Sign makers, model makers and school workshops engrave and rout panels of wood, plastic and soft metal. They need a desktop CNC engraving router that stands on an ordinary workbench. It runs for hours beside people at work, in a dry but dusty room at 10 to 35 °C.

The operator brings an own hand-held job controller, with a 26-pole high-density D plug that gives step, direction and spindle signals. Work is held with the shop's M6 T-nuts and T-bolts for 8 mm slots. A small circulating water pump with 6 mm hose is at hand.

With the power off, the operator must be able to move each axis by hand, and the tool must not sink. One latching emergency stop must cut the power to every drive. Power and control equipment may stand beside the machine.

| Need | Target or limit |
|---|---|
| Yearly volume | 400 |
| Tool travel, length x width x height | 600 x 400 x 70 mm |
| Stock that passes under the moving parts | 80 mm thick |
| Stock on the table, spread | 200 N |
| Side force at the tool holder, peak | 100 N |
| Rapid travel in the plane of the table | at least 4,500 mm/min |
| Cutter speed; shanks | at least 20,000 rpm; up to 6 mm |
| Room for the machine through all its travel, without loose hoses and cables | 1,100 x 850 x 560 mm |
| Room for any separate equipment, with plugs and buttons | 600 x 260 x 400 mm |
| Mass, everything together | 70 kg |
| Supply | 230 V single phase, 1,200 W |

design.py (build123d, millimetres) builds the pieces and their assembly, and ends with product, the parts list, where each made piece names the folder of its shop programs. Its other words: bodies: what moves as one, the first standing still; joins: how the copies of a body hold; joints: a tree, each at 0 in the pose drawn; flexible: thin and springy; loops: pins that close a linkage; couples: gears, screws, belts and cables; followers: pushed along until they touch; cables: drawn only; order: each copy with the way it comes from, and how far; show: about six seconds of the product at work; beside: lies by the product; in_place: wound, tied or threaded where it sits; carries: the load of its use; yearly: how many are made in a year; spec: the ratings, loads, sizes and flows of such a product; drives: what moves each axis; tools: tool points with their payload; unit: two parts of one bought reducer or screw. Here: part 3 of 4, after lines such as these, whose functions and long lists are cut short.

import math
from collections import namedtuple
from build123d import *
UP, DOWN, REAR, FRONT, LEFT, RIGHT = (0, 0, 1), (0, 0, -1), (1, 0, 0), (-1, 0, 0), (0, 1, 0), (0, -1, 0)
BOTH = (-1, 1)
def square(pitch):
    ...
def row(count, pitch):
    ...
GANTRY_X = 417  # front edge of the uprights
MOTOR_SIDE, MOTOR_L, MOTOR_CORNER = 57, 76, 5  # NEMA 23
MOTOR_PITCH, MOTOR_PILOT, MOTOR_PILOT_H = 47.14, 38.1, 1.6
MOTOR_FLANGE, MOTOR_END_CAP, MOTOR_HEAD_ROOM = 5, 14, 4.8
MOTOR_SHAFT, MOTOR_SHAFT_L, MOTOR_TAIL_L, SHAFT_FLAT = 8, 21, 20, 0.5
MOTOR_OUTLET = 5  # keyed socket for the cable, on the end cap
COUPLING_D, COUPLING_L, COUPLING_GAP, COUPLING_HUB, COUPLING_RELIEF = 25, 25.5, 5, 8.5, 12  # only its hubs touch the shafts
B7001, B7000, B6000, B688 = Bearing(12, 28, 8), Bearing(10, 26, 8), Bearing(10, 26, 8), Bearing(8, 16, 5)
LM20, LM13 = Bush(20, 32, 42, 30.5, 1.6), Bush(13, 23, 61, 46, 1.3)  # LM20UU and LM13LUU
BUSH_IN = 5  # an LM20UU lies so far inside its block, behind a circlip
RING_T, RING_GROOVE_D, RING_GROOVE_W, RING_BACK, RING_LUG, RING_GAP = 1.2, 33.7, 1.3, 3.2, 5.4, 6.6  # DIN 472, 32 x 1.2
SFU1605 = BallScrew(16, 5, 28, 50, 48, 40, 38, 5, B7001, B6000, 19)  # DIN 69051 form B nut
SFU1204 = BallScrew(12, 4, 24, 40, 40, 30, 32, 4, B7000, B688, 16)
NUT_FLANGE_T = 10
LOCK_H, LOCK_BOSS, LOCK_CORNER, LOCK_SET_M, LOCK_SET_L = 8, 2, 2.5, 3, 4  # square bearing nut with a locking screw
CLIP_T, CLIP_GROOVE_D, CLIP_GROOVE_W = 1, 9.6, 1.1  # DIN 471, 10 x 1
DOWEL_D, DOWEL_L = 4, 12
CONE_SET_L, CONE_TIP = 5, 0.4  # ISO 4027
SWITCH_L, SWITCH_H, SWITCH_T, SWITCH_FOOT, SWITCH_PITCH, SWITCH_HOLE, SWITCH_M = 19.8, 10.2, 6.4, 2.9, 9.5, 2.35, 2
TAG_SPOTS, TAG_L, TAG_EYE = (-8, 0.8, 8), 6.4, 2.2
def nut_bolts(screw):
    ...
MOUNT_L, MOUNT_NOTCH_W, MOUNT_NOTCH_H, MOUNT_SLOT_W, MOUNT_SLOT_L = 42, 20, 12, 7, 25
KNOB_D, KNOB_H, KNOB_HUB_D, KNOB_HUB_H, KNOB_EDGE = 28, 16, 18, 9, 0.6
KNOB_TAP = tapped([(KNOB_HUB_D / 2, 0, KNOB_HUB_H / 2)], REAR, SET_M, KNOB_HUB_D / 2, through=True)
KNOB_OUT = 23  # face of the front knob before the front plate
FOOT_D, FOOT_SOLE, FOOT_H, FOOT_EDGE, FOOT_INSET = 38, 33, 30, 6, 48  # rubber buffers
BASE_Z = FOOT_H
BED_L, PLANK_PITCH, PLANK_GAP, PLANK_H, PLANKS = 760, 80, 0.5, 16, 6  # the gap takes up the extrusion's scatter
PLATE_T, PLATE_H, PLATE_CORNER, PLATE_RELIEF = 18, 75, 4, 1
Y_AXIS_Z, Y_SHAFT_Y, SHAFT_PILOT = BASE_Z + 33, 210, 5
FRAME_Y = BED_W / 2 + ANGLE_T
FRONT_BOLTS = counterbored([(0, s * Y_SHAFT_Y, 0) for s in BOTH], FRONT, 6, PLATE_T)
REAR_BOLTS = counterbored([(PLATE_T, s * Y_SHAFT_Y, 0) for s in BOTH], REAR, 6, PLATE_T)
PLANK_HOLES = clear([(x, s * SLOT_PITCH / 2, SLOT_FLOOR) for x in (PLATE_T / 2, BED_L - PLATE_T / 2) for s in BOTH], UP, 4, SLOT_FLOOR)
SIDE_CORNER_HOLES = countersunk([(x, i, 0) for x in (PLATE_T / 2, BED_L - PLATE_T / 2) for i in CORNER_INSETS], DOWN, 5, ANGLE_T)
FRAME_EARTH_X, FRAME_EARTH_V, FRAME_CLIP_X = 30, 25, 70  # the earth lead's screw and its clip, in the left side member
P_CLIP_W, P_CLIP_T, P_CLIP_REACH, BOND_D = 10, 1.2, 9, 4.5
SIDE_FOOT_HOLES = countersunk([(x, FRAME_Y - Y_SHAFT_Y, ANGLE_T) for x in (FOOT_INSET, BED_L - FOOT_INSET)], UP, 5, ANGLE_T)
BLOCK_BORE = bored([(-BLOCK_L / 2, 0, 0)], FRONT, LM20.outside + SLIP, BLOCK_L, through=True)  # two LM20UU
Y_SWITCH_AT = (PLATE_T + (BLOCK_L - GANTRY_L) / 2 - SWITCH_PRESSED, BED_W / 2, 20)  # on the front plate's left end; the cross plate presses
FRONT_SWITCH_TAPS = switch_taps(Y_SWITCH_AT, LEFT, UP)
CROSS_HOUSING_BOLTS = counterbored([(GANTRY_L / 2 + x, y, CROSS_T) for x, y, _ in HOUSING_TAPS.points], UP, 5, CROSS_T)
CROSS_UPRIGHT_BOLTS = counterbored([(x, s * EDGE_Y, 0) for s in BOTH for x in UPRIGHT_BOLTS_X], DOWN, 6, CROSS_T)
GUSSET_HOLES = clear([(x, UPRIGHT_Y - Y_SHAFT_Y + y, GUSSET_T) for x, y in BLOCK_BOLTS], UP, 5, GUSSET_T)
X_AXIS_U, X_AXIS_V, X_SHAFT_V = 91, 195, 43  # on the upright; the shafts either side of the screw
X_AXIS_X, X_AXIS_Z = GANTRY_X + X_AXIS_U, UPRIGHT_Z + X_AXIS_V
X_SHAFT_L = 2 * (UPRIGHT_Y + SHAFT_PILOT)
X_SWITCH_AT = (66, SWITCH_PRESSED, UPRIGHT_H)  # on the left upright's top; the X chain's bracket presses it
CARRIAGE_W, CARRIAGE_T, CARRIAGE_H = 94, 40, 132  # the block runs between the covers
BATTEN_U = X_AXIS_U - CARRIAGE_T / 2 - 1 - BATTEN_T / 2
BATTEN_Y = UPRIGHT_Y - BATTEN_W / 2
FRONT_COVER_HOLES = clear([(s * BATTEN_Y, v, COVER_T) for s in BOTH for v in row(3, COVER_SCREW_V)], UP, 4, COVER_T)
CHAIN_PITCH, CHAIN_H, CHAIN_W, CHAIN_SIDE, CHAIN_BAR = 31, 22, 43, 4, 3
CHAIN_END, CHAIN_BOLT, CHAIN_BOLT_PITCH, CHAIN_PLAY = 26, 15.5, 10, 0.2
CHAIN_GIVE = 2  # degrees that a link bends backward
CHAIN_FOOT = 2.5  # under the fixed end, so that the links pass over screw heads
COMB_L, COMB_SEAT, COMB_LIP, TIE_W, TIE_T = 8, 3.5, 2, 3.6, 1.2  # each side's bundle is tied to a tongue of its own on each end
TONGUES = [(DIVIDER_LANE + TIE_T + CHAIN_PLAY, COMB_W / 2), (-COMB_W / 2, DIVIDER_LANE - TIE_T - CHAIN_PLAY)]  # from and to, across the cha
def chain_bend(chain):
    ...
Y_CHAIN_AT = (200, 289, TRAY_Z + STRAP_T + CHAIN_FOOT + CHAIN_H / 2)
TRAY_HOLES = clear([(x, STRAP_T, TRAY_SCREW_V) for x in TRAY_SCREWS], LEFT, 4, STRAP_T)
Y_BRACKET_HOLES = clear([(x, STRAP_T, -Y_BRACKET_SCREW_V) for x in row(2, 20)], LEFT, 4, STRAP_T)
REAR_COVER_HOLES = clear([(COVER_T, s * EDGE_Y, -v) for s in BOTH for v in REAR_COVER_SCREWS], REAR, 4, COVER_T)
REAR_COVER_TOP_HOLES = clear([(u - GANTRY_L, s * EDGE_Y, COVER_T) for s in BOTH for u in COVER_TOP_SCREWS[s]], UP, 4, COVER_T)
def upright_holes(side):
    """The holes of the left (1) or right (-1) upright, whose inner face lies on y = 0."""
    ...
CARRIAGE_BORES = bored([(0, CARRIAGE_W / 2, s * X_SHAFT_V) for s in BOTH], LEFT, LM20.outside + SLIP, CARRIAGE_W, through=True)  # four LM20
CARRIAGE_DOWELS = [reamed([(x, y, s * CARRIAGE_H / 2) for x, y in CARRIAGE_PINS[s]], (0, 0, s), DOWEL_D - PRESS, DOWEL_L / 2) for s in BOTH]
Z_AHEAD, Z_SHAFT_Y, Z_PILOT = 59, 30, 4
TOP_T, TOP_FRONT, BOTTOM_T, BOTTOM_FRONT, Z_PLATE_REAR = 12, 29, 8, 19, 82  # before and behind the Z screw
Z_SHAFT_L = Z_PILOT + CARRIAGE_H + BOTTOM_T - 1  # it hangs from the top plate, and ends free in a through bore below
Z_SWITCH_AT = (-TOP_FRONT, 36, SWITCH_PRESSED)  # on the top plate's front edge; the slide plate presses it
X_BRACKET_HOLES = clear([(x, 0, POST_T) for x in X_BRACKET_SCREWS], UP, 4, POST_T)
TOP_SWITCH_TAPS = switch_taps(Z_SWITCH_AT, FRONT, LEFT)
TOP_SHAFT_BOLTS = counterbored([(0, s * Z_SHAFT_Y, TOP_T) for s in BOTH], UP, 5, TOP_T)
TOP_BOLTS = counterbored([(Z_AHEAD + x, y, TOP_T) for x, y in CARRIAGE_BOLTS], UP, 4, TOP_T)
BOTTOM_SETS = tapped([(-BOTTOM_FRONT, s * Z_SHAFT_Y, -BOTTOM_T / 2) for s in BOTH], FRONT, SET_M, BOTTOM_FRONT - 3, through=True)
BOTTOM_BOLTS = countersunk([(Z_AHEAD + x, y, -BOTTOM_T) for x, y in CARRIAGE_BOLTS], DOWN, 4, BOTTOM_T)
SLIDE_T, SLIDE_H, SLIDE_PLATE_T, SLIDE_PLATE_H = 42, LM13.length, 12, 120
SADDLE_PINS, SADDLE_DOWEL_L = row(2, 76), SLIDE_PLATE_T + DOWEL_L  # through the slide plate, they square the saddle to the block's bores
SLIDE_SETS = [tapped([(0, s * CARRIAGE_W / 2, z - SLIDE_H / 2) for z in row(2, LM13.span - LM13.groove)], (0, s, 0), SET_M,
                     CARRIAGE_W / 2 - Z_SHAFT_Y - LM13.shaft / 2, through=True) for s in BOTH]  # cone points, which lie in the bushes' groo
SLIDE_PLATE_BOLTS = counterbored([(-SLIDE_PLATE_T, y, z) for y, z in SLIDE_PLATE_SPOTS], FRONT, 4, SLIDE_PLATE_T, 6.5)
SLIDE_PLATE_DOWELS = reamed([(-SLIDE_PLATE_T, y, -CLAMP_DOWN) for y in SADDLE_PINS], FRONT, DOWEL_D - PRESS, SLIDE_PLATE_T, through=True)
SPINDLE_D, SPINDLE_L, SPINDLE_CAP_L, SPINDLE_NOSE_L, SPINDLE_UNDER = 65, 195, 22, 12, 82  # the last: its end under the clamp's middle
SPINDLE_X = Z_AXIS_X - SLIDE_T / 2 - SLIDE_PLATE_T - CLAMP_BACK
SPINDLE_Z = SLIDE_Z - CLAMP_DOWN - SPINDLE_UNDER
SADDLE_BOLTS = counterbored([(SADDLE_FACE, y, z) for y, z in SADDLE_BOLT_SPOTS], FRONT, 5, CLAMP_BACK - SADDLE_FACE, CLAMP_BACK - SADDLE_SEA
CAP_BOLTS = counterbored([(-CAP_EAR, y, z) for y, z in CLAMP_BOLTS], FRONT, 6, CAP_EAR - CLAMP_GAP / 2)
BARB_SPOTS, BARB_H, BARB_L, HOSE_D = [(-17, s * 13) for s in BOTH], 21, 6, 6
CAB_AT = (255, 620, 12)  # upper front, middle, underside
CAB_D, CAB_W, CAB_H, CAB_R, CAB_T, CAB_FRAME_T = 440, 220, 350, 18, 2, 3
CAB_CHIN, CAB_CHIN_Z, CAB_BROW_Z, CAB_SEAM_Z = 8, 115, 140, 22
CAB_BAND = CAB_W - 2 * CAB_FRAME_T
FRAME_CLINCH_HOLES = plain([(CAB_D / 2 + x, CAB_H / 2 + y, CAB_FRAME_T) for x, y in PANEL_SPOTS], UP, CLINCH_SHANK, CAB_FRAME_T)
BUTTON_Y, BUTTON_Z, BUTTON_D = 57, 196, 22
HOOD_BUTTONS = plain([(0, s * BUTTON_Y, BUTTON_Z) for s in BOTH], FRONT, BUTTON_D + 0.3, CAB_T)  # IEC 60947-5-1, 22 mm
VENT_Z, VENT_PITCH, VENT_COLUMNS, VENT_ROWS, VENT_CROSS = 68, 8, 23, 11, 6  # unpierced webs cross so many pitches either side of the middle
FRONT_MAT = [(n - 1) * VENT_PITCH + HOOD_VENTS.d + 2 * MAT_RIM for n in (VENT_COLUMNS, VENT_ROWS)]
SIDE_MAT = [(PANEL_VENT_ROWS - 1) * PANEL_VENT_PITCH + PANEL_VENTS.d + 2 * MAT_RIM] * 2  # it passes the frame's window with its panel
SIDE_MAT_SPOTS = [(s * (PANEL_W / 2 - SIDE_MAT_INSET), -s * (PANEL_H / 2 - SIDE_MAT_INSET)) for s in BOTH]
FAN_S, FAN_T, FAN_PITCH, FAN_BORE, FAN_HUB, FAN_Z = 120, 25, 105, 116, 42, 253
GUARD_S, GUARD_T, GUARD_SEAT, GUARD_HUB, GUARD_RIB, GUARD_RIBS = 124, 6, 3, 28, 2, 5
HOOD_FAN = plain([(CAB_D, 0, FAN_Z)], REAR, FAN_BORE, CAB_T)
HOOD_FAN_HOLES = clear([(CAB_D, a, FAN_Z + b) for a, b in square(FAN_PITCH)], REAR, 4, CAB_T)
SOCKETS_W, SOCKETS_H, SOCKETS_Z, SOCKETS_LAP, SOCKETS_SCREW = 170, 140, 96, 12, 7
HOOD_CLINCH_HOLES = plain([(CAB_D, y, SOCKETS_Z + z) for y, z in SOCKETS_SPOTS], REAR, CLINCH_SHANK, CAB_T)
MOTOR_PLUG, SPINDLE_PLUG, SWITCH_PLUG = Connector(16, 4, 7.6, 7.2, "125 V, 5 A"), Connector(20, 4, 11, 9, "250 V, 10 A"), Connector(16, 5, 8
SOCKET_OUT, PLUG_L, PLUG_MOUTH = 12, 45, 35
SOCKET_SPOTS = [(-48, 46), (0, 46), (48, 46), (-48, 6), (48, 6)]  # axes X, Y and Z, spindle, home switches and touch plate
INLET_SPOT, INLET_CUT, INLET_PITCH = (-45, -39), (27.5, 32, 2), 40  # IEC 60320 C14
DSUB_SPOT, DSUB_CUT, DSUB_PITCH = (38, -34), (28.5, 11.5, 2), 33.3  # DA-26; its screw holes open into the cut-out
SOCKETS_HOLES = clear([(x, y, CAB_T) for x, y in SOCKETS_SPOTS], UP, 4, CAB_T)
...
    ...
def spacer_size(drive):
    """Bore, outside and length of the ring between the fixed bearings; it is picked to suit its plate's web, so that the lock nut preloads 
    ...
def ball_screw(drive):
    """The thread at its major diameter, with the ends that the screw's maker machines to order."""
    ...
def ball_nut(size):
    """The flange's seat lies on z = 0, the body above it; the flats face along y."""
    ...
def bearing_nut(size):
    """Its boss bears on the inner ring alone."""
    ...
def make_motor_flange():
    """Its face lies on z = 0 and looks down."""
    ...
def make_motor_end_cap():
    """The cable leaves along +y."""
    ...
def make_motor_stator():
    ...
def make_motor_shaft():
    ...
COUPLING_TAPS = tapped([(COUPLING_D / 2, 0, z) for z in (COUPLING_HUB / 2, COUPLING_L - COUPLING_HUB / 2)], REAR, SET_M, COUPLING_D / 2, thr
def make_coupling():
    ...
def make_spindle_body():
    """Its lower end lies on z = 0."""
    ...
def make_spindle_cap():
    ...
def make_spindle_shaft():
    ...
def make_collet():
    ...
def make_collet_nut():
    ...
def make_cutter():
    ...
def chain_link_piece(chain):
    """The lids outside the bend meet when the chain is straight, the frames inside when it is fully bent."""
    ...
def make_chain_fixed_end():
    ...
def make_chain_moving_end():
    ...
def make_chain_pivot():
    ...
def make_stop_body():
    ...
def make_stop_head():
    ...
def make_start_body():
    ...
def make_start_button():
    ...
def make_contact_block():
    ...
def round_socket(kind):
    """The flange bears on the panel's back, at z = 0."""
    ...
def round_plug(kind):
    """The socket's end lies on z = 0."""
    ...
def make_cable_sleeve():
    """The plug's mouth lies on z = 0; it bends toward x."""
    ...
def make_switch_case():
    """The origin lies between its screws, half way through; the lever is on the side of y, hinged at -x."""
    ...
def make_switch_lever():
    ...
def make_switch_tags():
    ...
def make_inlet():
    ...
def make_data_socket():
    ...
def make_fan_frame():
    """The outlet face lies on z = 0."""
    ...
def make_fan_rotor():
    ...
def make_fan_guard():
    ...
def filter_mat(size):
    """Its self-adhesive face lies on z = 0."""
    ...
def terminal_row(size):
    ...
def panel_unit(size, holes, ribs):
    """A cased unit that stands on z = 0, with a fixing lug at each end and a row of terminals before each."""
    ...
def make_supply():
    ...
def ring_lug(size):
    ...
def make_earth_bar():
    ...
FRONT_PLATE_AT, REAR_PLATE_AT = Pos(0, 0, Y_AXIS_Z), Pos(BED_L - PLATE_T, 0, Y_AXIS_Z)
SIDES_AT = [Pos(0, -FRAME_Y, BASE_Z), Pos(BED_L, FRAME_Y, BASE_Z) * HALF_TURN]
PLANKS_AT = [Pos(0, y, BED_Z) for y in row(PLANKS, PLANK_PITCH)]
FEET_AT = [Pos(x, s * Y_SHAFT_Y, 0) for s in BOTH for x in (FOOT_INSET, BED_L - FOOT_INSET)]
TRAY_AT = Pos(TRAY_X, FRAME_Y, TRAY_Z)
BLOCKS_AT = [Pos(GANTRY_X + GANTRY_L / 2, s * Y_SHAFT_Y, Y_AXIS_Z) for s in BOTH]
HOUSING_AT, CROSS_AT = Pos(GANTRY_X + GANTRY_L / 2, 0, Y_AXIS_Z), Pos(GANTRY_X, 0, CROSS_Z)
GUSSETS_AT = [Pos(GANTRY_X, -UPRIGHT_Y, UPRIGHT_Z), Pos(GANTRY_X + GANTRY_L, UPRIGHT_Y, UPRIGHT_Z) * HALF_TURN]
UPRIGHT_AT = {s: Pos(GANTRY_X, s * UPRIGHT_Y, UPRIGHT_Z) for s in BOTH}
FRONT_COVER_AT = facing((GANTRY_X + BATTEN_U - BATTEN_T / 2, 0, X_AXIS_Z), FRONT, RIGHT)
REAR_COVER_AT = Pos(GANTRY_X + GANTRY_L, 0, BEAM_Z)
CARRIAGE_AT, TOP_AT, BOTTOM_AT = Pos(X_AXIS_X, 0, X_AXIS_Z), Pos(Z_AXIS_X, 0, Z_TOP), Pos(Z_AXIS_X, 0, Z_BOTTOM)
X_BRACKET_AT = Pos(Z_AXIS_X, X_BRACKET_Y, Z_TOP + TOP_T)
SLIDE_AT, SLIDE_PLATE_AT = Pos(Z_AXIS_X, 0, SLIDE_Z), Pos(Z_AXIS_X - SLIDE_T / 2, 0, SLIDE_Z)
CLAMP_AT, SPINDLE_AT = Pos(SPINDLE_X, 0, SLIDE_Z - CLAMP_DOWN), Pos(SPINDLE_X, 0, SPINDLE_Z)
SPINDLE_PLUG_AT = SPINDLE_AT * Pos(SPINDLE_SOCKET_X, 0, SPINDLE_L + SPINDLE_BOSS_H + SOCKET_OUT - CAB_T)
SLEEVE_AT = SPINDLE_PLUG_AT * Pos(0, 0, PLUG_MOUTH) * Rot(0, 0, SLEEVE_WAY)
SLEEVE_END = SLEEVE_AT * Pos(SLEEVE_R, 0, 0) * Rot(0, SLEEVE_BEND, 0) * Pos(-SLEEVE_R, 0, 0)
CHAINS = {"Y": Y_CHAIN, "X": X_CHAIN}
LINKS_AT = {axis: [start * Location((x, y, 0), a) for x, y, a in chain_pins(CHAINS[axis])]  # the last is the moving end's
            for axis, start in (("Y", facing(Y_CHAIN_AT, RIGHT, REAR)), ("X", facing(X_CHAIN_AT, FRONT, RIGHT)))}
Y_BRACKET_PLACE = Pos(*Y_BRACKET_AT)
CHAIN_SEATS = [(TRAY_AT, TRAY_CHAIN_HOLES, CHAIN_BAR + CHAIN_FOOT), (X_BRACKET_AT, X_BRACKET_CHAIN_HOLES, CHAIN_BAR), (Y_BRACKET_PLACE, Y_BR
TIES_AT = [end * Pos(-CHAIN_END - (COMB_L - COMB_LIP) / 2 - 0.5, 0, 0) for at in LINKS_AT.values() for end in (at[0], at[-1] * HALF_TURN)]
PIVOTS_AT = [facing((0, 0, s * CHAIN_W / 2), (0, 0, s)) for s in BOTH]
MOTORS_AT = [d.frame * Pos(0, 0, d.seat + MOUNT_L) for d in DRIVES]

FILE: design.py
MOTOR_CASES_AT = [at * Rot(0, 0, a) for at, a in zip(MOTORS_AT, (-90, 90, 0))]  # cables to the left, the rear and the left
COUPLINGS_AT = [at * Pos(0, 0, -COUPLING_GAP - COUPLING_L) for at in MOTORS_AT]
KNOBS_AT = [*[at * Pos(0, 0, MOTOR_L + MOTOR_TAIL_L - KNOB_H) for at in MOTORS_AT], facing((KNOB_H - KNOB_OUT, 0, Y_AXIS_Z), FRONT, LEFT)]
NUTS_AT = [d.frame * Pos(0, 0, d.nut) * way for d, way in zip(DRIVES, (Rot(0, 0, 0), Rot(180, 0, 90), Rot(180, 0, 0)))]
FIXED_AT = [[d.frame, d.frame * facing((0, 0, bearing_stack(d)), DOWN)] for d in DRIVES]
LOCKS_AT = [d.frame * Pos(0, 0, bearing_stack(d)) for d in DRIVES]
FLOATING_AT = [d.frame * Pos(0, 0, -d.thread - d.screw.floating.width) for d in DRIVES]
BUSH_ENDS = {"Y": [at * end for at in BLOCKS_AT for end in bore_ends(BLOCK_BORE)], "X": [CARRIAGE_AT * end for end in bore_ends(CARRIAGE_BORES)]}
# Home switches: the piece that carries each, its middle and its screws there, the way its lever looks, and the way that lever's tip points
SWITCH_SEATS = {"Y": (FRONT_PLATE_AT, Y_SWITCH_AT, FRONT_SWITCH_TAPS, REAR, UP), "X": (UPRIGHT_AT[1], X_SWITCH_AT, upright_holes(1)["switch taps"], RIGHT, REAR),
                "Z": (TOP_AT, Z_SWITCH_AT, TOP_SWITCH_TAPS, DOWN, LEFT)}
SWITCHES_AT = {axis: place * facing(sunk(middle, taps.out, -SWITCH_T / 2), Vector(tip).cross(Vector(look)), tip) for axis, (place, middle, taps, look, tip) in SWITCH_SEATS.items()}
CAB = Pos(*CAB_AT)
START_AT, STOP_AT = [CAB * facing(p, FRONT, RIGHT) for p in HOOD_BUTTONS.points]
FAN_AT = CAB * facing((CAB_D - CAB_T, 0, FAN_Z), FRONT, RIGHT)
SOCKETS_AT = CAB * facing((CAB_D, 0, SOCKETS_Z), REAR, LEFT)
FRAMES_AT = [CAB * facing((0, y, 0), RIGHT, REAR) for y in (-CAB_BAND / 2, CAB_W / 2)]
PANELS_AT = [CAB * facing((CAB_D / 2, y, CAB_H / 2), RIGHT, REAR) for y in (-CAB_W / 2, CAB_W / 2 + CAB_T)]
FRONT_MAT_AT = CAB * facing((CAB_T - CAB_CHIN, 0, VENT_Z), REAR, LEFT)
SIDE_MATS_AT = [CAB * facing((CAB_D / 2 + x, s * CAB_W / 2, CAB_H / 2 + z), (0, -s, 0), REAR) for s in BOTH for x, z in SIDE_MAT_SPOTS]
SUPPLY_AT = CAB * facing((SUPPLY_SPOT[0], CHASSIS_Y + CHASSIS_T, SUPPLY_SPOT[1]), LEFT, REAR)


def web(spot, lift=0):
    return CAB * facing((spot[0], CHASSIS_Y - lift, spot[1]), RIGHT, REAR)


# Earth studs: socket plate, floor, both side panels, and under the floor for the machine's lead; the wire leaves along x
STUDS_AT = [SOCKETS_AT * facing((*PLATE_STUD, 0), DOWN, LEFT), CAB * facing((*FLOOR_STUD, CAB_T), UP, FRONT),
            *[CAB * facing((PANEL_STUD[0], s * CAB_W / 2, PANEL_STUD[1]), (0, -s, 0), FRONT) for s in BOTH], CAB * facing((*UNDER_STUD, 0), DOWN, RIGHT)]
FRAME_EARTH_AT = facing((FRAME_EARTH_X, FRAME_Y, BASE_Z + FRAME_EARTH_V), LEFT, REAR)
LUGS_AT = [at * Pos(0, 0, STUD_FLANGE_T) for at in STUDS_AT] + [FRAME_EARTH_AT * Pos(0, 0, WASHER_T)]
LUG_SIZES = [EARTH_LUG] * 4 + [BONDING_LUG] * 2
CLIP_STUD_AT = CAB * facing((*CLIP_STUD, 0), DOWN, RIGHT)
P_CLIPS_AT = [CLIP_STUD_AT * Pos(0, 0, STUD_FLANGE_T), FRAME_EARTH_AT * Pos(FRAME_CLIP_X - FRAME_EARTH_X, -P_CLIP_REACH, 0)]


def heads(place, holes, lift=0):
    """Where the screws of a pattern bear."""
    return [place * facing(sunk(p, holes.out, holes.sink - lift), holes.out) for p in holes.points]


def backs(place, holes):
    """Where nuts bear on the far side of a pattern."""
    return [place * facing(sunk(p, holes.out, holes.depth), -Vector(holes.out)) for p in holes.points]


def set_heads(place, holes, centre, shaft, length):
    """Set screws whose tips bear on a round of that radius, whose axis lies so far under the mouths."""
    return heads(place, holes, shaft + length - centre)


def nut_heads(place, size):
    return [place * facing((a, b, -NUT_FLANGE_T), DOWN) for a, b in nut_bolts(size)]


if __name__ == "__main__":
    foot, plank, mount, knob = make_foot(), make_bed_plank(), make_motor_mount(), make_knob()
    y_shaft, x_shaft, z_shaft, y_block, gusset, batten = make_y_shaft(), make_x_shaft(), make_z_shaft(), make_y_block(), make_gusset(), make_batten()
    flange, end_cap, stator, rotor, coupling = make_motor_flange(), make_motor_end_cap(), make_motor_stator(), make_motor_shaft(), make_coupling()
    bush, z_bush, dowel, circlip, nut_1605 = ball_bush(LM20), ball_bush(LM13), dowel_pin(DOWEL_L), make_circlip(), ball_nut(SFU1605)
    bore_clip, cone_grub, long_dowel = make_bore_circlip(), make_cone_set_screw(), dowel_pin(SADDLE_DOWEL_L)
    switch, lever, tags = make_switch_case(), make_switch_lever(), make_switch_tags()
    inner, outer = ({size: rings(size) for size in (B7001, B7000, B6000, B688)} for rings in (inner_ring, outer_ring))
    frame, panel, side_mat, contacts = make_cabinet_frame(), make_side_panel(), filter_mat(SIDE_MAT), make_contact_block()
    socket, plug = ({kind: shell(kind) for kind in (MOTOR_PLUG, SPINDLE_PLUG, SWITCH_PLUG)} for shell in (round_socket, round_plug))
    driver, clinch, standoff = panel_unit(DRIVER_SIZE, DRIVER_HOLES, 8), make_clinch_nut(), ring(3, STANDOFF_D, BOARD_LIFT + CHASSIS_T)
    link = {axis: chain_link_piece(chain) for axis, chain in CHAINS.items()}
    pivot, fixed_end, moving_end, tie, narrow_tie = make_chain_pivot(), make_chain_fixed_end(), make_chain_moving_end(), *map(cable_tie, TONGUES)
    lug, bonding_lug, lock_washer, stud, p_clip, jack_post = ring_lug(EARTH_LUG), ring_lug(BONDING_LUG), ring(4.3, 8, WASHER_T), make_weld_stud(), make_p_clip(), make_jack_post()
    lock_nut, lock_screw, nylon_nut = bearing_nut(SFU1605), set_screw(LOCK_SET_L, LOCK_SET_M), make_nylon_nut()
    washer, cab_pad = ring(8.4, 16, 1.6), rubber_pad(CAB_FOOT_D, CAB_AT[2])
    socket_nut, button_nut, nut_m3, nut_m4 = {kind: hex_nut(kind.d, kind.d + 3, 2.5) for kind in socket}, ring(BUTTON_D, 29, 6), hex_nut(3, 5.5, 2.4), hex_nut(4, 7, 3.2)
    cap = {size: cap_screw(*size) for size in ((2, 12), (4, 12), (4, 16), (4, 20), (5, 12), (5, 16), (5, 20), (5, 25), (5, 30), (5, 55), (6, 16), (6, 25), (8, 20))}
    button = {size: button_screw(*size) for size in ((3, 6), (4, 6), (4, 8), (4, 10), (4, 12), (4, 16), (4, 20), (4, 40))}
    flush = {size: sunk_screw(*size) for size in ((3, 10), (4, 16), (5, 16))}
    grub = {length: set_screw(length) for length in (5, 8, 12)}
    holes = {s: upright_holes(s) for s in BOTH}
    flat_r = MOTOR_SHAFT / 2 - SHAFT_FLAT

    assembly = Compound(children=[
        FRONT_PLATE_AT * make_front_plate(),  # Front plate-1
        REAR_PLATE_AT * make_rear_plate(),  # Rear plate-1
        SIDES_AT[0] * make_right_side_member(),  # Right side member-1
        SIDES_AT[1] * make_left_side_member(),  # Left side member-1
        *[at * flush[5, 16] for side in SIDES_AT for at in heads(side, SIDE_CORNER_HOLES)],  # Corner screw
        *[at * foot for at in FEET_AT],  # Foot
        *[at * flush[5, 16] for side in SIDES_AT for at in heads(side, SIDE_FOOT_HOLES)],  # Foot screw
        *[at * plank for at in PLANKS_AT],  # Bed plank
        *[at * button[4, 12] for place in PLANKS_AT for at in heads(place, PLANK_HOLES)],  # Bed screw
        *[facing((PLATE_T - SHAFT_PILOT, s * Y_SHAFT_Y, Y_AXIS_Z), REAR) * y_shaft for s in BOTH],  # Y shaft
        *[at * cap[6, 16] for at in heads(REAR_PLATE_AT, REAR_BOLTS) + heads(FRONT_PLATE_AT, FRONT_BOLTS)],  # Y shaft screw
        TRAY_AT * make_chain_tray(),  # Chain tray-1
        *[at * button[4, 8] for at in heads(TRAY_AT, TRAY_HOLES)],  # Tray screw

        Y_DRIVE.frame * ball_screw(Y_DRIVE),  # Y ball screw-1
        X_DRIVE.frame * ball_screw(X_DRIVE),  # X ball screw-1
        Z_DRIVE.frame * ball_screw(Z_DRIVE),  # Z ball screw-1
        NUTS_AT[0] * nut_1605,  # Y ball nut-1
        NUTS_AT[1] * nut_1605,  # X ball nut-1
        NUTS_AT[2] * ball_nut(SFU1204),  # Z ball nut-1
        *[at * cap[5, 20] for place in NUTS_AT[:2] for at in nut_heads(place, SFU1605)],  # Nut screw
        *[at * cap[4, 16] for at in nut_heads(NUTS_AT[2], SFU1204)],  # Z nut screw
        *[at * inner[B7001] for at in FIXED_AT[0] + FIXED_AT[1]],  # Fixed bearing inner
        *[at * outer[B7001] for at in FIXED_AT[0] + FIXED_AT[1]],  # Fixed bearing outer
        *[at * inner[B7000] for at in FIXED_AT[2]],  # Z fixed bearing inner
        *[at * outer[B7000] for at in FIXED_AT[2]],  # Z fixed bearing outer
        Y_DRIVE.frame * Pos(0, 0, B7001.width) * ring(*spacer_size(Y_DRIVE)),  # Y bearing spacer-1
        X_DRIVE.frame * Pos(0, 0, B7001.width) * ring(*spacer_size(X_DRIVE)),  # X bearing spacer-1
        Z_DRIVE.frame * Pos(0, 0, B7000.width) * ring(*spacer_size(Z_DRIVE)),  # Z bearing spacer-1
        *[at * inner[B6000] for at in FLOATING_AT[:2]],  # Floating bearing inner
        *[at * outer[B6000] for at in FLOATING_AT[:2]],  # Floating bearing outer
        FLOATING_AT[2] * inner[B688],  # Z floating bearing inner-1
        FLOATING_AT[2] * outer[B688],  # Z floating bearing outer-1
        *[at * Pos(0, 0, -CLIP_T) * circlip for at in FLOATING_AT[:2]],  # Circlip
        *[at * lock_nut for at in LOCKS_AT[:2]],  # Lock nut
        LOCKS_AT[2] * bearing_nut(SFU1204),  # Z lock nut-1
        *[at * facing((d.screw.fixed.bore / 2 + LOCK_SET_L, 0, (LOCK_BOSS + LOCK_H) / 2), REAR) * lock_screw for at, d in zip(LOCKS_AT, DRIVES)],  # Lock nut set screw
        *[at * coupling for at in COUPLINGS_AT],  # Coupling
        *[at * grub[8] for place in COUPLINGS_AT for at in set_heads(place, COUPLING_TAPS, COUPLING_D / 2, flat_r, 8)],  # Coupling set screw
        *[at * Pos(0, 0, -MOUNT_L) * mount for at in MOTORS_AT[:2]],  # Motor mount
        MOTORS_AT[2] * Pos(0, 0, -MOUNT_L) * make_z_motor_mount(),  # Z motor mount-1
        *[at * flange for at in MOTOR_CASES_AT],  # Motor flange
        *[at * end_cap for at in MOTOR_CASES_AT],  # Motor end cap
        *[at * stator for at in MOTOR_CASES_AT],  # Motor stator
        *[at * rotor for at in MOTORS_AT],  # Motor shaft
        *[at * Pos(a, b, MOTOR_FLANGE) * cap[5, 55] for at in MOTORS_AT for a, b in square(MOTOR_PITCH)],  # Motor screw
        *[at * knob for at in KNOBS_AT],  # Knob
        *[at * grub[5] for place in KNOBS_AT for at in set_heads(place, KNOB_TAP, KNOB_HUB_D / 2, flat_r, 5)],  # Knob set screw
        *[at * switch for at in SWITCHES_AT.values()],  # Home switch
        *[at * lever for at in SWITCHES_AT.values()],  # Home switch lever
        *[at * tags for at in SWITCHES_AT.values()],  # Home switch tags
        *[at * cap[2, 12] for place, _, taps, *_ in SWITCH_SEATS.values() for at in heads(place, taps, SWITCH_T)],  # Switch screw

        *[at * y_block for at in BLOCKS_AT],  # Y block
        *[at * Pos(0, 0, BUSH_IN) * bush for at in BUSH_ENDS["Y"]],  # Y bush
        *[at * Pos(0, 0, z) * bore_clip for at in BUSH_ENDS["Y"] for z in (BUSH_IN - RING_T, BUSH_IN + LM20.length)],  # Y bush circlip
        HOUSING_AT * make_nut_housing(),  # Nut housing-1
        CROSS_AT * make_cross_plate(),  # Cross plate-1
        *[at * cap[5, 16] for at in heads(CROSS_AT, CROSS_HOUSING_BOLTS)],  # Housing screw
        *[at * gusset for at in GUSSETS_AT],  # Gusset
        *[at * cap[5, 30] for place in GUSSETS_AT for at in heads(place, GUSSET_HOLES)],  # Block screw
        *[at * dowel for s in BOTH for at in heads(UPRIGHT_AT[s], holes[s]["dowel"], -DOWEL_L / 2)],  # Upright dowel
        UPRIGHT_AT[-1] * make_right_upright(),  # Right upright-1
        UPRIGHT_AT[1] * make_left_upright(),  # Left upright-1
        *[at * cap[6, 16] for at in heads(CROSS_AT, CROSS_UPRIGHT_BOLTS)],  # Upright screw
        *[at * cap[5, 16] for s in BOTH for at in heads(UPRIGHT_AT[s], holes[s]["gusset bolts"])],  # Gusset screw
        *[facing((X_AXIS_X, -X_SHAFT_L / 2, X_AXIS_Z + s * X_SHAFT_V), LEFT) * x_shaft for s in BOTH],  # X shaft
        *[at * washer for s in BOTH for at in heads(UPRIGHT_AT[s], holes[s]["shaft bolts"])],  # X shaft washer
        *[at * cap[8, 20] for s in BOTH for at in heads(UPRIGHT_AT[s], holes[s]["shaft bolts"], 1.6)],  # X shaft screw
        *[Pos(GANTRY_X + BATTEN_U, s * BATTEN_Y, X_AXIS_Z) * batten for s in BOTH],  # Batten
        *[at * cap[4, 20] for s in BOTH for at in heads(UPRIGHT_AT[s], holes[s]["batten bolts"])],  # Batten screw
        FRONT_COVER_AT * make_front_cover(),  # Front cover-1
        *[at * button[4, 8] for at in heads(FRONT_COVER_AT, FRONT_COVER_HOLES)],  # Front cover screw
        REAR_COVER_AT * make_rear_cover(),  # Rear cover-1
        *[at * button[4, 8] for at in heads(REAR_COVER_AT, REAR_COVER_HOLES) + heads(REAR_COVER_AT, REAR_COVER_TOP_HOLES)[:1]],  # Rear cover screw
        Y_BRACKET_PLACE * make_y_chain_bracket(),  # Y chain bracket-1
        X_BRACKET_AT * make_x_chain_bracket(),  # X chain bracket-1
        *[at * button[4, 10] for at in heads(Y_BRACKET_PLACE, Y_BRACKET_HOLES)],  # Y bracket screw
        *[at * button[4, 12] for at in heads(X_BRACKET_AT, X_BRACKET_HOLES)],  # X bracket screw
        LINKS_AT["Y"][0] * fixed_end,  # Y chain fixed end-1
        *[at * link["Y"] for at in LINKS_AT["Y"][:-1]],  # Y chain link
        LINKS_AT["Y"][-1] * moving_end,  # Y chain moving end-1
        *[at * side * pivot for at in LINKS_AT["Y"] for side in PIVOTS_AT],  # Y chain pivot
        LINKS_AT["X"][0] * fixed_end,  # X chain fixed end-1
        *[at * link["X"] for at in LINKS_AT["X"][:-1]],  # X chain link
        LINKS_AT["X"][-1] * moving_end,  # X chain moving end-1
        *[at * side * pivot for at in LINKS_AT["X"] for side in PIVOTS_AT],  # X chain pivot
        *[at * button[4, 16] for seat in CHAIN_SEATS[:2] for at in heads(*seat)],  # Chain screw
        *[at * button[4, 12] for at in heads(*CHAIN_SEATS[2])],  # Short chain screw
        *[at * nylon_nut for place, pair, _ in CHAIN_SEATS for at in backs(place, pair)],  # Chain nut
        *[at * tie for at in TIES_AT],  # Cable tie
        *[at * narrow_tie for at in TIES_AT],  # Narrow cable tie
        *[at * button[4, 16] for at in heads(REAR_COVER_AT, REAR_COVER_TOP_HOLES, CHAIN_BAR + CHAIN_FOOT)[1:]],  # Beam chain screw

        CARRIAGE_AT * make_carriage_block(),  # Carriage block-1
        *[at * Pos(0, 0, BUSH_IN) * bush for at in BUSH_ENDS["X"]],  # X bush
        *[at * Pos(0, 0, BUSH_IN - RING_T) * bore_clip for at in BUSH_ENDS["X"]],  # X bush circlip
        *[at * dowel for pins in CARRIAGE_DOWELS for at in heads(CARRIAGE_AT, pins, -DOWEL_L / 2)],  # Carriage dowel
        BOTTOM_AT * make_z_bottom_plate(),  # Z bottom plate-1
        *[at * flush[4, 16] for at in heads(BOTTOM_AT, BOTTOM_BOLTS)],  # Bottom plate screw
        TOP_AT * make_z_top_plate(),  # Z top plate-1
        *[at * cap[4, 16] for at in heads(TOP_AT, TOP_BOLTS)],  # Top plate screw
        *[TOP_AT * Pos(0, s * Z_SHAFT_Y, Z_PILOT - Z_SHAFT_L) * z_shaft for s in BOTH],  # Z shaft
        *[at * grub[12] for at in set_heads(BOTTOM_AT, BOTTOM_SETS, BOTTOM_FRONT, LM13.shaft / 2, 12)],  # Z shaft lower screw
        *[at * cap[5, 12] for at in heads(TOP_AT, TOP_SHAFT_BOLTS)],  # Z shaft upper screw

        SLIDE_AT * make_slide_block(),  # Slide block-1
        *[SLIDE_AT * Pos(0, s * Z_SHAFT_Y, -SLIDE_H) * z_bush for s in BOTH],  # Z bush
        *[at * cone_grub for sets in SLIDE_SETS for at in set_heads(SLIDE_AT, sets, CARRIAGE_W / 2 - Z_SHAFT_Y, (LM13.outside - LM13.groove + CONE_TIP) / 2, CONE_SET_L)],  # Z bush set screw
        SLIDE_PLATE_AT * make_slide_plate(),  # Slide plate-1
        *[at * cap[4, 12] for at in heads(SLIDE_PLATE_AT, SLIDE_PLATE_BOLTS)],  # Slide plate screw
        *[at * long_dowel for at in heads(SLIDE_PLATE_AT, SLIDE_PLATE_DOWELS, DOWEL_L / 2 - SADDLE_DOWEL_L)],  # Saddle dowel
        CLAMP_AT * make_clamp_saddle(),  # Clamp saddle-1
        *[at * cap[5, 25] for at in heads(CLAMP_AT, SADDLE_BOLTS)],  # Saddle screw
        CLAMP_AT * make_clamp_cap(),  # Clamp cap-1
        *[at * cap[6, 25] for at in heads(CLAMP_AT, CAP_BOLTS)],  # Clamp screw
        SPINDLE_AT * make_spindle_body(),  # Spindle body-1
        SPINDLE_AT * make_spindle_cap(),  # Spindle cap-1
        SPINDLE_AT * make_spindle_shaft(),  # Spindle shaft-1
        SPINDLE_AT * make_collet(),  # Collet-1
        SPINDLE_AT * make_collet_nut(),  # Collet nut-1
        SPINDLE_AT * make_cutter(),  # Cutter-1
        SPINDLE_PLUG_AT * plug[SPINDLE_PLUG],  # Spindle plug-1
        SLEEVE_AT * make_cable_sleeve(),  # Cable sleeve-1

        CAB * make_cabinet_floor(),  # Cabinet floor-1
        CAB * make_cabinet_hood(),  # Cabinet hood-1
        *[at * frame for at in FRAMES_AT],  # Cabinet frame
        *[at * clinch for at in backs(FRAMES_AT[0], FRAME_CLINCH_HOLES) + heads(FRAMES_AT[1], FRAME_CLINCH_HOLES)],  # Frame clinch nut
        *[CAB * Pos(x, y, 0) * cab_pad for x, y in CAB_FEET],  # Cabinet foot
        *[at * panel for at in PANELS_AT],  # Side panel
        FRONT_MAT_AT * filter_mat(FRONT_MAT),  # Front filter mat-1
        *[at * side_mat for at in SIDE_MATS_AT],  # Side filter mat
        *[CAB * facing((x, s * (CAB_W / 2 + CAB_T), z), (0, s, 0)) * button[4, 8] for s in BOTH for x, z, _ in FRAME_CLINCH_HOLES.points],  # Panel screw
        CAB * make_chassis(),  # Chassis-1
        *[at * clinch for at in backs(CAB, CHASSIS_FOOT_HOLES)],  # Toe clinch nut
        *[at * clinch for at in backs(CAB, CHASSIS_UNIT_HOLES) + backs(CAB, CHASSIS_BAR_HOLES)],  # Web clinch nut
        *[at * button[4, 8] for at in heads(CAB, FLOOR_HOLES)],  # Chassis screw
        web(INVERTER_SPOT) * panel_unit(INVERTER_SIZE, INVERTER_HOLES, 6),  # Inverter-1
        *[web(spot) * driver for spot in DRIVER_SPOTS],  # Stepper driver
        web(CONTACTOR_SPOT) * panel_unit(CONTACTOR_SIZE, CONTACTOR_HOLES, 1),  # Contactor-1
        *[at * button[4, 10] for at in heads(CAB, CHASSIS_UNIT_HOLES, UNIT_FOOT)],  # Unit screw
        SUPPLY_AT * make_supply(),  # Power supply-1
        *[at * button[4, 6] for at in heads(CAB, CHASSIS_SUPPLY_HOLES)],  # Supply screw
        *[at * standoff for at in heads(CAB, CHASSIS_STANDOFF_HOLES, -CHASSIS_T)],  # Standoff

        web(BOARD_SPOT, BOARD_LIFT) * make_interface_board(),  # Interface board-1
        *[at * button[3, 6] for at in heads(web(BOARD_SPOT, BOARD_LIFT), BOARD_HOLES)],  # Board screw
        web(BAR_SPOT) * make_earth_bar(),  # Earth bar-1
        *[at * button[4, 20] for at in heads(CAB, CHASSIS_BAR_HOLES, BAR_SIZE[2])],  # Earth bar screw
        *[at * stud for at in (*STUDS_AT, CLIP_STUD_AT)],  # Earth stud
        *[at * lug for at in LUGS_AT[:4]],  # Earth lug
        *[at * bonding_lug for at in LUGS_AT[4:]],  # Bonding lug
        *[at * lock_washer for at in [place * Pos(0, 0, LUG_T) for place in LUGS_AT[:-1]] + [FRAME_EARTH_AT]],  # Earth washer
        *[at * Pos(0, 0, LUG_T + WASHER_T) * nut_m4 for at in LUGS_AT[:-1]],  # Earth nut
        LUGS_AT[-1] * Pos(0, 0, LUG_T) * button[4, 6],  # Earth screw-1
        *[at * p_clip for at in P_CLIPS_AT],  # Lead clip
        P_CLIPS_AT[0] * Pos(0, 0, 2 * P_CLIP_T) * nylon_nut,  # Lead clip nut-1
        P_CLIPS_AT[1] * Pos(0, 0, 2 * P_CLIP_T) * button[4, 8],  # Lead clip screw-1
        STOP_AT * make_stop_body(),  # Stop button body-1
        STOP_AT * make_stop_head(),  # Stop button head-1
        STOP_AT * Pos(0, 0, -CAB_T - 6) * button_nut,  # Stop button nut-1
        STOP_AT * contacts,  # Stop button contacts-1
        START_AT * make_start_body(),  # Start button body-1
        START_AT * make_start_button(),  # Start button-1
        START_AT * Pos(0, 0, -CAB_T - 6) * button_nut,  # Start button nut-1
        START_AT * contacts,  # Start button contacts-1
        FAN_AT * make_fan_frame(),  # Fan frame-1
        FAN_AT * make_fan_rotor(),  # Fan rotor-1
        CAB * facing(HOOD_FAN.points[0], REAR, LEFT) * make_fan_guard(),  # Fan guard-1
        *[at * button[4, 40] for at in heads(CAB, HOOD_FAN_HOLES, GUARD_SEAT)],  # Fan screw
        *[FAN_AT * Pos(a, b, FAN_T) * nylon_nut for a, b in square(FAN_PITCH)],  # Fan nut
        *[at * clinch for at in backs(CAB, HOOD_CLINCH_HOLES)],  # Hood clinch nut
        SOCKETS_AT * make_socket_plate(),  # Socket plate-1
        *[at * button[4, 8] for at in heads(SOCKETS_AT, SOCKETS_HOLES)],  # Socket plate screw
        *[SOCKETS_AT * Pos(*spot) * socket[MOTOR_PLUG] for spot in SOCKET_SPOTS[:3]],  # Socket
        *[SOCKETS_AT * Pos(*spot, CAB_T) * socket_nut[MOTOR_PLUG] for spot in SOCKET_SPOTS[:3]],  # Socket nut
        *[SOCKETS_AT * Pos(*spot, SOCKET_OUT) * plug[MOTOR_PLUG] for spot in SOCKET_SPOTS[:3]],  # Plug
        SOCKETS_AT * Pos(*SOCKET_SPOTS[3]) * socket[SPINDLE_PLUG],  # Inverter socket-1
        SOCKETS_AT * Pos(*SOCKET_SPOTS[3], CAB_T) * socket_nut[SPINDLE_PLUG],  # Inverter socket nut-1
        SOCKETS_AT * Pos(*SOCKET_SPOTS[3], SOCKET_OUT) * plug[SPINDLE_PLUG],  # Inverter plug-1
        SOCKETS_AT * Pos(*SOCKET_SPOTS[4]) * socket[SWITCH_PLUG],  # Signal socket-1
        SOCKETS_AT * Pos(*SOCKET_SPOTS[4], CAB_T) * socket_nut[SWITCH_PLUG],  # Signal socket nut-1
        SOCKETS_AT * Pos(*SOCKET_SPOTS[4], SOCKET_OUT) * plug[SWITCH_PLUG],  # Signal plug-1
        SOCKETS_AT * Pos(*INLET_SPOT, CAB_T) * make_inlet(),  # Mains inlet-1
        SOCKETS_AT * Pos(*DSUB_SPOT, CAB_T) * make_data_socket(),  # Data socket-1
        *[at * flush[3, 10] for at in heads(SOCKETS_AT, INLET_HOLES, 3)],  # Inlet screw
        *[at * jack_post for at in heads(SOCKETS_AT, DSUB_HOLES, 1)],  # Jack post
        *[at * nut_m3 for pair in (INLET_HOLES, DSUB_HOLES) for at in backs(SOCKETS_AT, pair)],  # Socket screw nut
    ])


# ================================================================ The product
def each(name, last, first=1):
    return [f"{name}-{k}" for k in range(first, last + 1)]


def spot(place, x=0, y=0, z=0):
    return [round(v, 3) for v in (place * Pos(x, y, z)).position]


def heading(place):
    return [round(v, 6) for v in Plane(place).z_dir]


def made(name, material, finish):
    return {name: {"folder": name.lower().replace(" ", "_"), "material": material, "finish": finish}}


def standard(designation, *names):
    bright = {"finish": "stainless steel"} if designation.split()[0] in ("ISO4762", "ISO7380", "ISO10642") else {}
    return {name: {"bought": designation, **bright} for name in names}


def bought(designation, material, finish, grams, *threads):
    return {"bought": designation, "material": material, "finish": finish, "grams": grams, **({"threads": list(threads)} if threads else {})}


def thread(male, d, pitch, start, end):
    return {"male": male, "d": d, "pitch": pitch, "from": list(start), "to": list(end)}


def axial(male, d, pitch, z0, z1):
    return thread(male, d, pitch, (0, 0, z0), (0, 0, z1))


def screw_set(axis, drive, grams, nut_grams):
    size = drive.screw
    name = f"ball screw and nut {size.d} x {size.lead}, C7, thread {drive.thread:.0f} long, ends machined"
    return {f"{axis} ball screw": bought(name, "bearing steel", "bright steel", grams, axial(True, size.fixed.bore, 1, bearing_stack(drive) - 1, journal_length(drive))),
            f"{axis} ball nut": bought(name, "bearing steel", "blackened steel", nut_grams),
            f"{axis} bearing spacer": {"bought": "bearing spacer {:g} x {:g} x {:g}, faces ground".format(*spacer_size(drive)), "material": "steel", "finish": "ground steel"}}


def plug_piece(kind, contacts):
    name = f"round cable plug {kind.d} mm, {kind.poles} {contacts}, keyed, {kind.rating}, with cord grip"
    return bought(name, "zinc alloy, nickel plated", "nickel", 1.5 * kind.d, axial(False, kind.d, 1, -7, 0))


def connector_set(socket, plug, kind):
    name = f"round panel socket {kind.d} mm, {kind.poles} female contacts, keyed, {kind.rating}"
    return {socket: bought(name, "zinc alloy, nickel plated", "nickel", 0.75 * kind.d, axial(True, kind.d, 1, 0, SOCKET_OUT)),
            f"{socket} nut": bought(name, "brass, nickel plated", "nickel", 2, axial(False, kind.d, 1, 0, 2.5)), plug: plug_piece(kind, "pins")}


def put(copies, way, travel):
    return {"put": [copies] if isinstance(copies, str) else copies, "from": list(way), "travel": travel}


def through_side(copies, *moves):
    """Into the cabinet, by the window in its right frame."""
    return {"put": copies, "path": [*map(list, moves), [0, -CAB_W, 0]]}


def group(name, first, *steps):
    return {"group": name, "steps": [{"put": [first] if isinstance(first, str) else first}, *steps]}


def bearing(name, k):
    return [f"{name} inner-{k}", f"{name} outer-{k}"]


def mount_of(k):
    return (*each("Motor mount", 2), "Z motor mount-1")[k - 1]


def switch_steps(k, out):
    return [put([f"Home switch-{k}", f"Home switch lever-{k}", f"Home switch tags-{k}"], out, 15), put(each("Switch screw", 2 * k, 2 * k - 1), out, 20)]


def home_switch(k):
    return [f"Home switch-{k}", f"Home switch tags-{k}", *each("Switch screw", 2 * k, 2 * k - 1)]


def bush_steps(k, out):
    """Y bush k between its two circlips."""
    return [put(f"Y bush circlip-{2 * k}", out, 55), put(f"Y bush-{k}", out, 55), put(f"Y bush circlip-{2 * k - 1}", out, 12)]


def motor_steps(k, out, key):
    """Locking screw, coupling, mount, motor and knob of drive k; out points to the motor, key is the side of the set screws."""
    return [put(f"Lock nut set screw-{k}", key, 12), put(f"Coupling-{k}", out, 20), put(f"Coupling set screw-{2 * k - 1}", key, 15), put(mount_of(k), out, 50),
            put([f"Motor flange-{k}", f"Motor end cap-{k}", f"Motor stator-{k}", f"Motor shaft-{k}"], out, 30), put(each("Motor screw", 4 * k, 4 * k - 3), out, 130),
            put(f"Coupling set screw-{2 * k}", key, 30), put(f"Knob-{k}", out, 20), put(f"Knob set screw-{k}", key, 12)]


def earth_stack(k):
    return [(*each("Earth lug", 4), "Bonding lug-1")[k - 1], f"Earth washer-{k}", f"Earth nut-{k}"]


def earth_steps(k, way):
    return [put(name, way, 15) for name in (f"Earth stud-{k}", *earth_stack(k))]


def turning(k, axis):
    return [f"{axis} ball screw-1", f"Lock nut set screw-{k}", f"Coupling-{k}", *each("Coupling set screw", 2 * k, 2 * k - 1), f"Motor shaft-{k}", f"Knob-{k}", f"Knob set screw-{k}"]


def standing(k):
    return [mount_of(k), f"Motor flange-{k}", f"Motor end cap-{k}", f"Motor stator-{k}", *each("Motor screw", 4 * k, 4 * k - 3)]


MOTOR_HOLDS, SCREW_EFFICIENCY = 1.9, 0.9  # N m; half of it is there at cutting feeds, a fifth at full speed


def axis_drive(axis, k, size, speed):
    peak = MOTOR_HOLDS * 2 * math.pi * SCREW_EFFICIENCY / (size.lead / 1000)
    return {"joint": axis, "by": [f"Motor stator-{k}", f"Motor shaft-{k}"], "rated": round(peak / 2, -1), "peak": round(peak, -1), "speed": speed, "brake": False}


# ---------------------------------------------------------------- Drag chains
CHAIN_BETWEEN = {"Y": ("base", "gantry"), "X": ("gantry", "carriage")}


def chain_pieces(axis):
    name = f"drag chain 16 x 35 with divider, pitch {CHAIN_PITCH}, R{CHAINS[axis].radius}, {len(LINKS_AT[axis]) - 1} links and two ends"
    return {**{f"{axis} chain {piece}": bought(name, "pa66", "black plastic", grams) for piece, grams in (("link", 11), ("fixed end", 8), ("moving end", 8))},
            f"{axis} chain pivot": bought(name, "pa66", "#f5d800 plastic", 0.18)}


def hinged_links(axis):
    return range(CHAINS[axis].resting + 1, len(LINKS_AT[axis]))


def link_body(axis, k):
    return f"{axis} link {k}" if k in hinged_links(axis) else CHAIN_BETWEEN[axis][k > CHAINS[axis].resting]


def chain_link(axis, k):
    return [f"{axis} chain link-{k}", *each(f"{axis} chain pivot", 2 * k, 2 * k - 1)]


def chain_start(axis):
    return [f"{axis} chain fixed end-1", *[name for k in range(1, CHAINS[axis].resting + 1) for name in chain_link(axis, k)]]


def chain_end(axis):
    return [f"{axis} chain moving end-1", *chain_link(axis, len(LINKS_AT[axis]))[1:]]


def hinge_angle(axis, k, shift=0):
    """The angle before link k, once the bend has rolled on by so many links."""
    chain = CHAINS[axis]
    return 180 / chain.turns * (0 < k - chain.lower - shift <= chain.turns)


def chain_hinge(axis, k):
    at, drawn = LINKS_AT[axis][k - 1], hinge_angle(axis, k)
    return {"name": f"{axis} hinge {k}", "type": "hinge", "on": link_body(axis, k - 1), "moves": link_body(axis, k), "at": spot(at), "axis": heading(at),
            "range": [-CHAIN_GIVE - drawn, chain_bend(CHAINS[axis]) - drawn], "limp": True}


def chain_group(axis, *more):
    places, pivots = LINKS_AT[axis], each(f"{axis} chain pivot", 2 * len(LINKS_AT[axis]))
    members = [*each(f"{axis} chain link", len(places) - 1), f"{axis} chain moving end-1"]
    return group(f"{axis} chain", f"{axis} chain fixed end-1", *[put(name, heading(at * Rot(0, 90, 0)), CHAIN_PITCH) for name, at in zip(members, places)],
                 *[put(pivots[k::2], heading(places[0] * side), 10) for k, side in enumerate(PIVOTS_AT)], *more)


# ---------------------------------------------------------------- Cables
def rounded(body, d, corners):
    """The points and directions of a run with rounded corners."""
    points = [Vector(p) for p in corners]
    ways = [(b - a).normalized() for a, b in zip(points, points[1:])]
    marks = [(points[0], ways[0])]
    for p, before, after in zip(points[1:], ways, ways[1:]):
        reach = CABLE_BEND * d * math.tan(math.radians(before.get_angle(after) / 2))
        marks += [(p - before * reach, before), (p + after * reach, after)]
    return [[body, [round(v, 2) for v in p], [round(v, 4) for v in way]] for p, way in marks + [(points[-1], ways[-1])]]


def in_chain(axis, lane):
    return [[link_body(axis, k), spot(at, CHAIN_PITCH / 2, 0, lane), heading(at * Rot(0, 90, 0))] for k, at in enumerate(LINKS_AT[axis][:-1], 1)]


def mouth(axis, end, lane, out=0):
    """A point before the tongue of a chain's fixed (0) or moving (-1) end."""
    return Vector(spot(LINKS_AT[axis][end], (CHAIN_END + COMB_L + out) * (1 if end else -1), 0, lane))


def outlet(k, out=0):
    return spot(MOTOR_CASES_AT[k], 0, MOTOR_SIDE / 2 + MOTOR_OUTLET + out, MOTOR_L - MOTOR_END_CAP / 2)


def from_plug(k, d, y, aside=(0, 0)):
    """Out of a plug on the cabinet, down to the bench, and on toward the machine as far as y; aside, where leads share the plug."""
    grip, bend = (Vector(spot(SOCKETS_AT * Pos(*aside), *SOCKET_SPOTS[k], SOCKET_OUT + z)) for z in (PLUG_L - 25, PLUG_L + 20 + 10 * (k % 3) + 2 * aside[0]))
    return [grip, bend, (bend.X + 20, bend.Y - 30, d / 2 + 0.5), (bend.X + 20, y, d / 2 + 0.5)]


def to_gantry(d, lane, k, aside=(0, 0)):
    """From plug k along the bench, and through the Y chain."""
    y, z = Y_CHAIN_AT[1] + 61 + lane, d / 2 + 0.5
    turn_back = mouth("Y", 0, lane, 31 + lane)
    return rounded("base", d, [*from_plug(k, d, y, aside), (turn_back.X + 130, y, z), (turn_back.X, y, turn_back.Z), turn_back, mouth("Y", 0, lane)]) + in_chain("Y", lane)


def under_motor(lane, behind):
    """Out of the Y chain, and back under the X motor's mount to so far behind it."""
    loop, z = mouth("Y", -1, lane, 25), X_AXIS_Z - MOTOR_SIDE / 2 - 9
    return [mouth("Y", -1, lane), loop, (loop.X, loop.Y, z), Vector(X_AXIS_X + MOTOR_SIDE / 2 + behind, loop.Y, z)]


def climb(lane):
    """On up the left upright, behind the X motor."""
    low = under_motor(lane, 12)
    return [*low, low[-1] + (0, 0, MOTOR_SIDE + 16)]


def to_carriage(d, lane, k, aside=(0, 0)):
    """On from there, and through the X chain."""
    return to_gantry(d, lane, k, aside) + rounded("gantry", d, [*climb(lane), mouth("X", 0, lane, 42 - lane), mouth("X", 0, lane)]) + in_chain("X", lane)


def from_pump(lane):
    """A hose rises from the bench in a free loop that gives Y its slack, passes behind the X motor, and runs through the X chain."""
    x, y, z = X_AXIS_X + 92 + lane, Y_CHAIN_AT[1] + 106 + lane, HOSE_D / 2 + 0.5
    out = mouth("X", 0, lane, 84 + lane)
    hanging = rounded("gantry", HOSE_D, [(x, out.Y, X_AXIS_Z), (x, out.Y, out.Z), out, mouth("X", 0, lane)])
    return [["base", [BED_L / 2 - 100, y, z], REAR], ["base", [BED_L / 2 + 100, y, z], REAR], ["base", [x + 110, y, 110], UP], *hanging, *in_chain("X", lane)]


def arch(d, lane, foot, apex, *between):
    """Out of the X chain, in a free arch that gives Z its slack, to a point on the spindle's cap."""
    out = mouth("X", -1, lane, 42 - lane)
    return rounded("carriage", d, [mouth("X", -1, lane), out, out + (Vector(apex) - out) / 3])[:-1] + [["slide", apex, [-0.6, -0.8, 0]], *between, ["slide", foot, DOWN]]


def on_lug(k, out):
    return [Vector(spot(LUGS_AT[k], x, 0, LUG_SIZES[k].barrel / 2 + 0.1)) for x in (LUG_SIZES[k].length - 3, LUG_SIZES[k].length + out)]


def past_clip(k, out):
    return Vector(spot(P_CLIPS_AT[k], out, P_CLIP_REACH, BOND_D / 2 + P_CLIP_T))


def on_tags(axis, out=0):
    return Vector(spot(SWITCHES_AT[axis], TAG_SPOTS[1], TAG_EYE - SWITCH_FOOT - TAG_L - out))


def cable(d, colour, through):
    return {"d": d, "finish": colour, "through": through}


def wire(d, colour, start, *rest):
    """Inside the cabinet, in its frame: each end is listed from its terminal outward, with any corners between."""
    return cable(d, colour, rounded("base", d, [Vector(CAB_AT) + p for p in (*start, *rest[:-1], *reversed(rest[-1]))]))


def terminal(at, size, k, end, level):
    """Screw terminal k of a unit's lower (-1) or upper (1) row; its lead stands out to that level."""
    x, z = at[0] + terminal_row(size)[k], at[1] + end * (size[1] / 2 - TERMINAL_INSET)
    return [(x, CHASSIS_Y - size[2] + 2, z), (x, level, z)]


def supply_terminal(k, x, level):
    y, z = CHASSIS_Y + CHASSIS_T + SUPPLY_SIZE[2] - 9, SUPPLY_SPOT[1] + row(9, SUPPLY_TERMINAL)[k]
    return [(SUPPLY_SPOT[0] + SUPPLY_SIZE[0] / 2 - 9, y, z), (x, y, z), (x, level, z)]


def board_port(name, level, dx=0):
    x, z = (a + b for a, b in zip(BOARD_SPOT, BOARD_PORTS[name]))
    y = CHASSIS_Y - BOARD_LIFT - BOARD_T
    return [(x + dx, y - 1, z), (x + dx, level, z)]


def behind_socket(at, deep, x, level):
    return [(CAB_D - deep, at[0], SOCKETS_Z + at[1]), (x, at[0], SOCKETS_Z + at[1])] + [(x - 8, level, SOCKETS_Z + at[1])] * (level is not None)


CABLE_BEND = 3.4  # in diameters
MOTOR_CABLE, SPINDLE_CABLE, SWITCH_CABLE = 5, 7, 3
# Across the chains: beyond the divider lie the hoses in the X chain, and the X axis's leads in the Y chain. Cables have over 10 % of play, hoses over 20 %.
LANES = {"feed": -13.6, "return": -6.1, "X motor": -12, "X switch": -5.5, "spindle": 3.6, "Z motor": 10.4, "Z switch": 15.2}
IN_PLUG = {"Y": (-1.6, -0.9), "X": (1.6, -0.9), "Z": (0, 1.8)}  # the three switches' leads
BLACK, GREY, EARTH, RED, BLUE = "black rubber", "light grey plastic", "#7fb800 plastic", "red plastic", "blue plastic"
ARCH = [SPINDLE_X - 22, 55, SPINDLE_Z + SPINDLE_L + 112]
MACHINE_CABLES = [  # earth, Y, X and Z motors, their switches, spindle and two hoses
    cable(BOND_D, EARTH, rounded("base", BOND_D, [on_lug(5, 0)[0], past_clip(1, 22), (FRAME_CLIP_X + 22, 400, 3), (CAB_AT[0] + UNDER_STUD[0], 440, 3), past_clip(0, 20), on_lug(4, 0)[0]])),
    cable(MOTOR_CABLE, BLACK, rounded("base", MOTOR_CABLE, [*from_plug(1, MOTOR_CABLE, 190), outlet(0, 45), outlet(0)])),
    cable(MOTOR_CABLE, BLACK, to_gantry(MOTOR_CABLE, LANES["X motor"], 0)
          + rounded("gantry", MOTOR_CABLE, [*under_motor(LANES["X motor"], 30), outlet(1, 25), outlet(1)])),
    cable(MOTOR_CABLE, BLACK, to_carriage(MOTOR_CABLE, LANES["Z motor"], 2)
          + rounded("carriage", MOTOR_CABLE, [mouth("X", -1, LANES["Z motor"]), mouth("X", -1, LANES["Z motor"], 24), outlet(2, 40), outlet(2)])),
    cable(SWITCH_CABLE, BLACK, rounded("base", SWITCH_CABLE, [*from_plug(4, SWITCH_CABLE, FRAME_Y + 20, IN_PLUG["Y"]), (FOOT_INSET, FRAME_Y + 20, 2), on_tags("Y", 14), on_tags("Y")])),
    cable(SWITCH_CABLE, BLACK, to_gantry(SWITCH_CABLE, LANES["X switch"], 4, IN_PLUG["X"])
          + rounded("gantry", SWITCH_CABLE, [*climb(LANES["X switch"]), on_tags("X", 32) - (0, 0, 28), on_tags("X", 24), on_tags("X")])),
    cable(SWITCH_CABLE, BLACK, to_carriage(SWITCH_CABLE, LANES["Z switch"], 4, IN_PLUG["Z"])
          + rounded("carriage", SWITCH_CABLE, [mouth("X", -1, LANES["Z switch"]), mouth("X", -1, LANES["Z switch"], 12), on_tags("Z", 50) + (15, 35, 0), on_tags("Z", 16), on_tags("Z")])),
    cable(SPINDLE_CABLE, GREY, to_carriage(SPINDLE_CABLE, LANES["spindle"], 3)
          + arch(SPINDLE_CABLE, LANES["spindle"], spot(SLEEVE_AT), ARCH, ["slide", spot(SLEEVE_END), heading(SLEEVE_END * Rot(180, 0, 0))])),
    *[cable(HOSE_D, "clear", from_pump(LANES[name])
            + arch(HOSE_D, LANES[name], spot(SPINDLE_AT, x, y, SPINDLE_L + BARB_H - BARB_L), [ARCH[0] - 3, ARCH[1] + y / 2, ARCH[2] + 10]))
      for name, (x, y) in zip(("feed", "return"), BARB_SPOTS)]]


def contactor(k, end, level):
    return terminal(CONTACTOR_SPOT, CONTACTOR_SIZE, k, end, level)


def inverter(k, end, level):
    return terminal(INVERTER_SPOT, INVERTER_SIZE, k, end, level)


def driver_terminal(n, k, end, level):
    return terminal(DRIVER_SPOTS[n], DRIVER_SIZE, k, end, level)


def earth_lug(k, out):
    return [p - CAB_AT for p in on_lug(k, out)]


def bar_way(k, level):
    x, y, z = BAR_SPOT[0] + BAR_WAYS[k], CHASSIS_Y - BAR_SIZE[2] / 2, BAR_SPOT[1]
    return [(x, y, z), (x, y, z + 24), (x, level, z + 24)]


def button_terminal(side, end):
    """The lower (-1) or upper (1) terminal of the stop (1) or start (-1) button's contact."""
    return [(40, side * BUTTON_Y + 5, BUTTON_Z + end * z) for z in (16, 42)]


def fan_lead(y):
    return [(CAB_D - 15, y, FAN_Z - FAN_S / 2 + 4), (CAB_D - 15, y, FAN_Z - 78), (392, y, FAN_Z - 78), (392, 2, 55)]
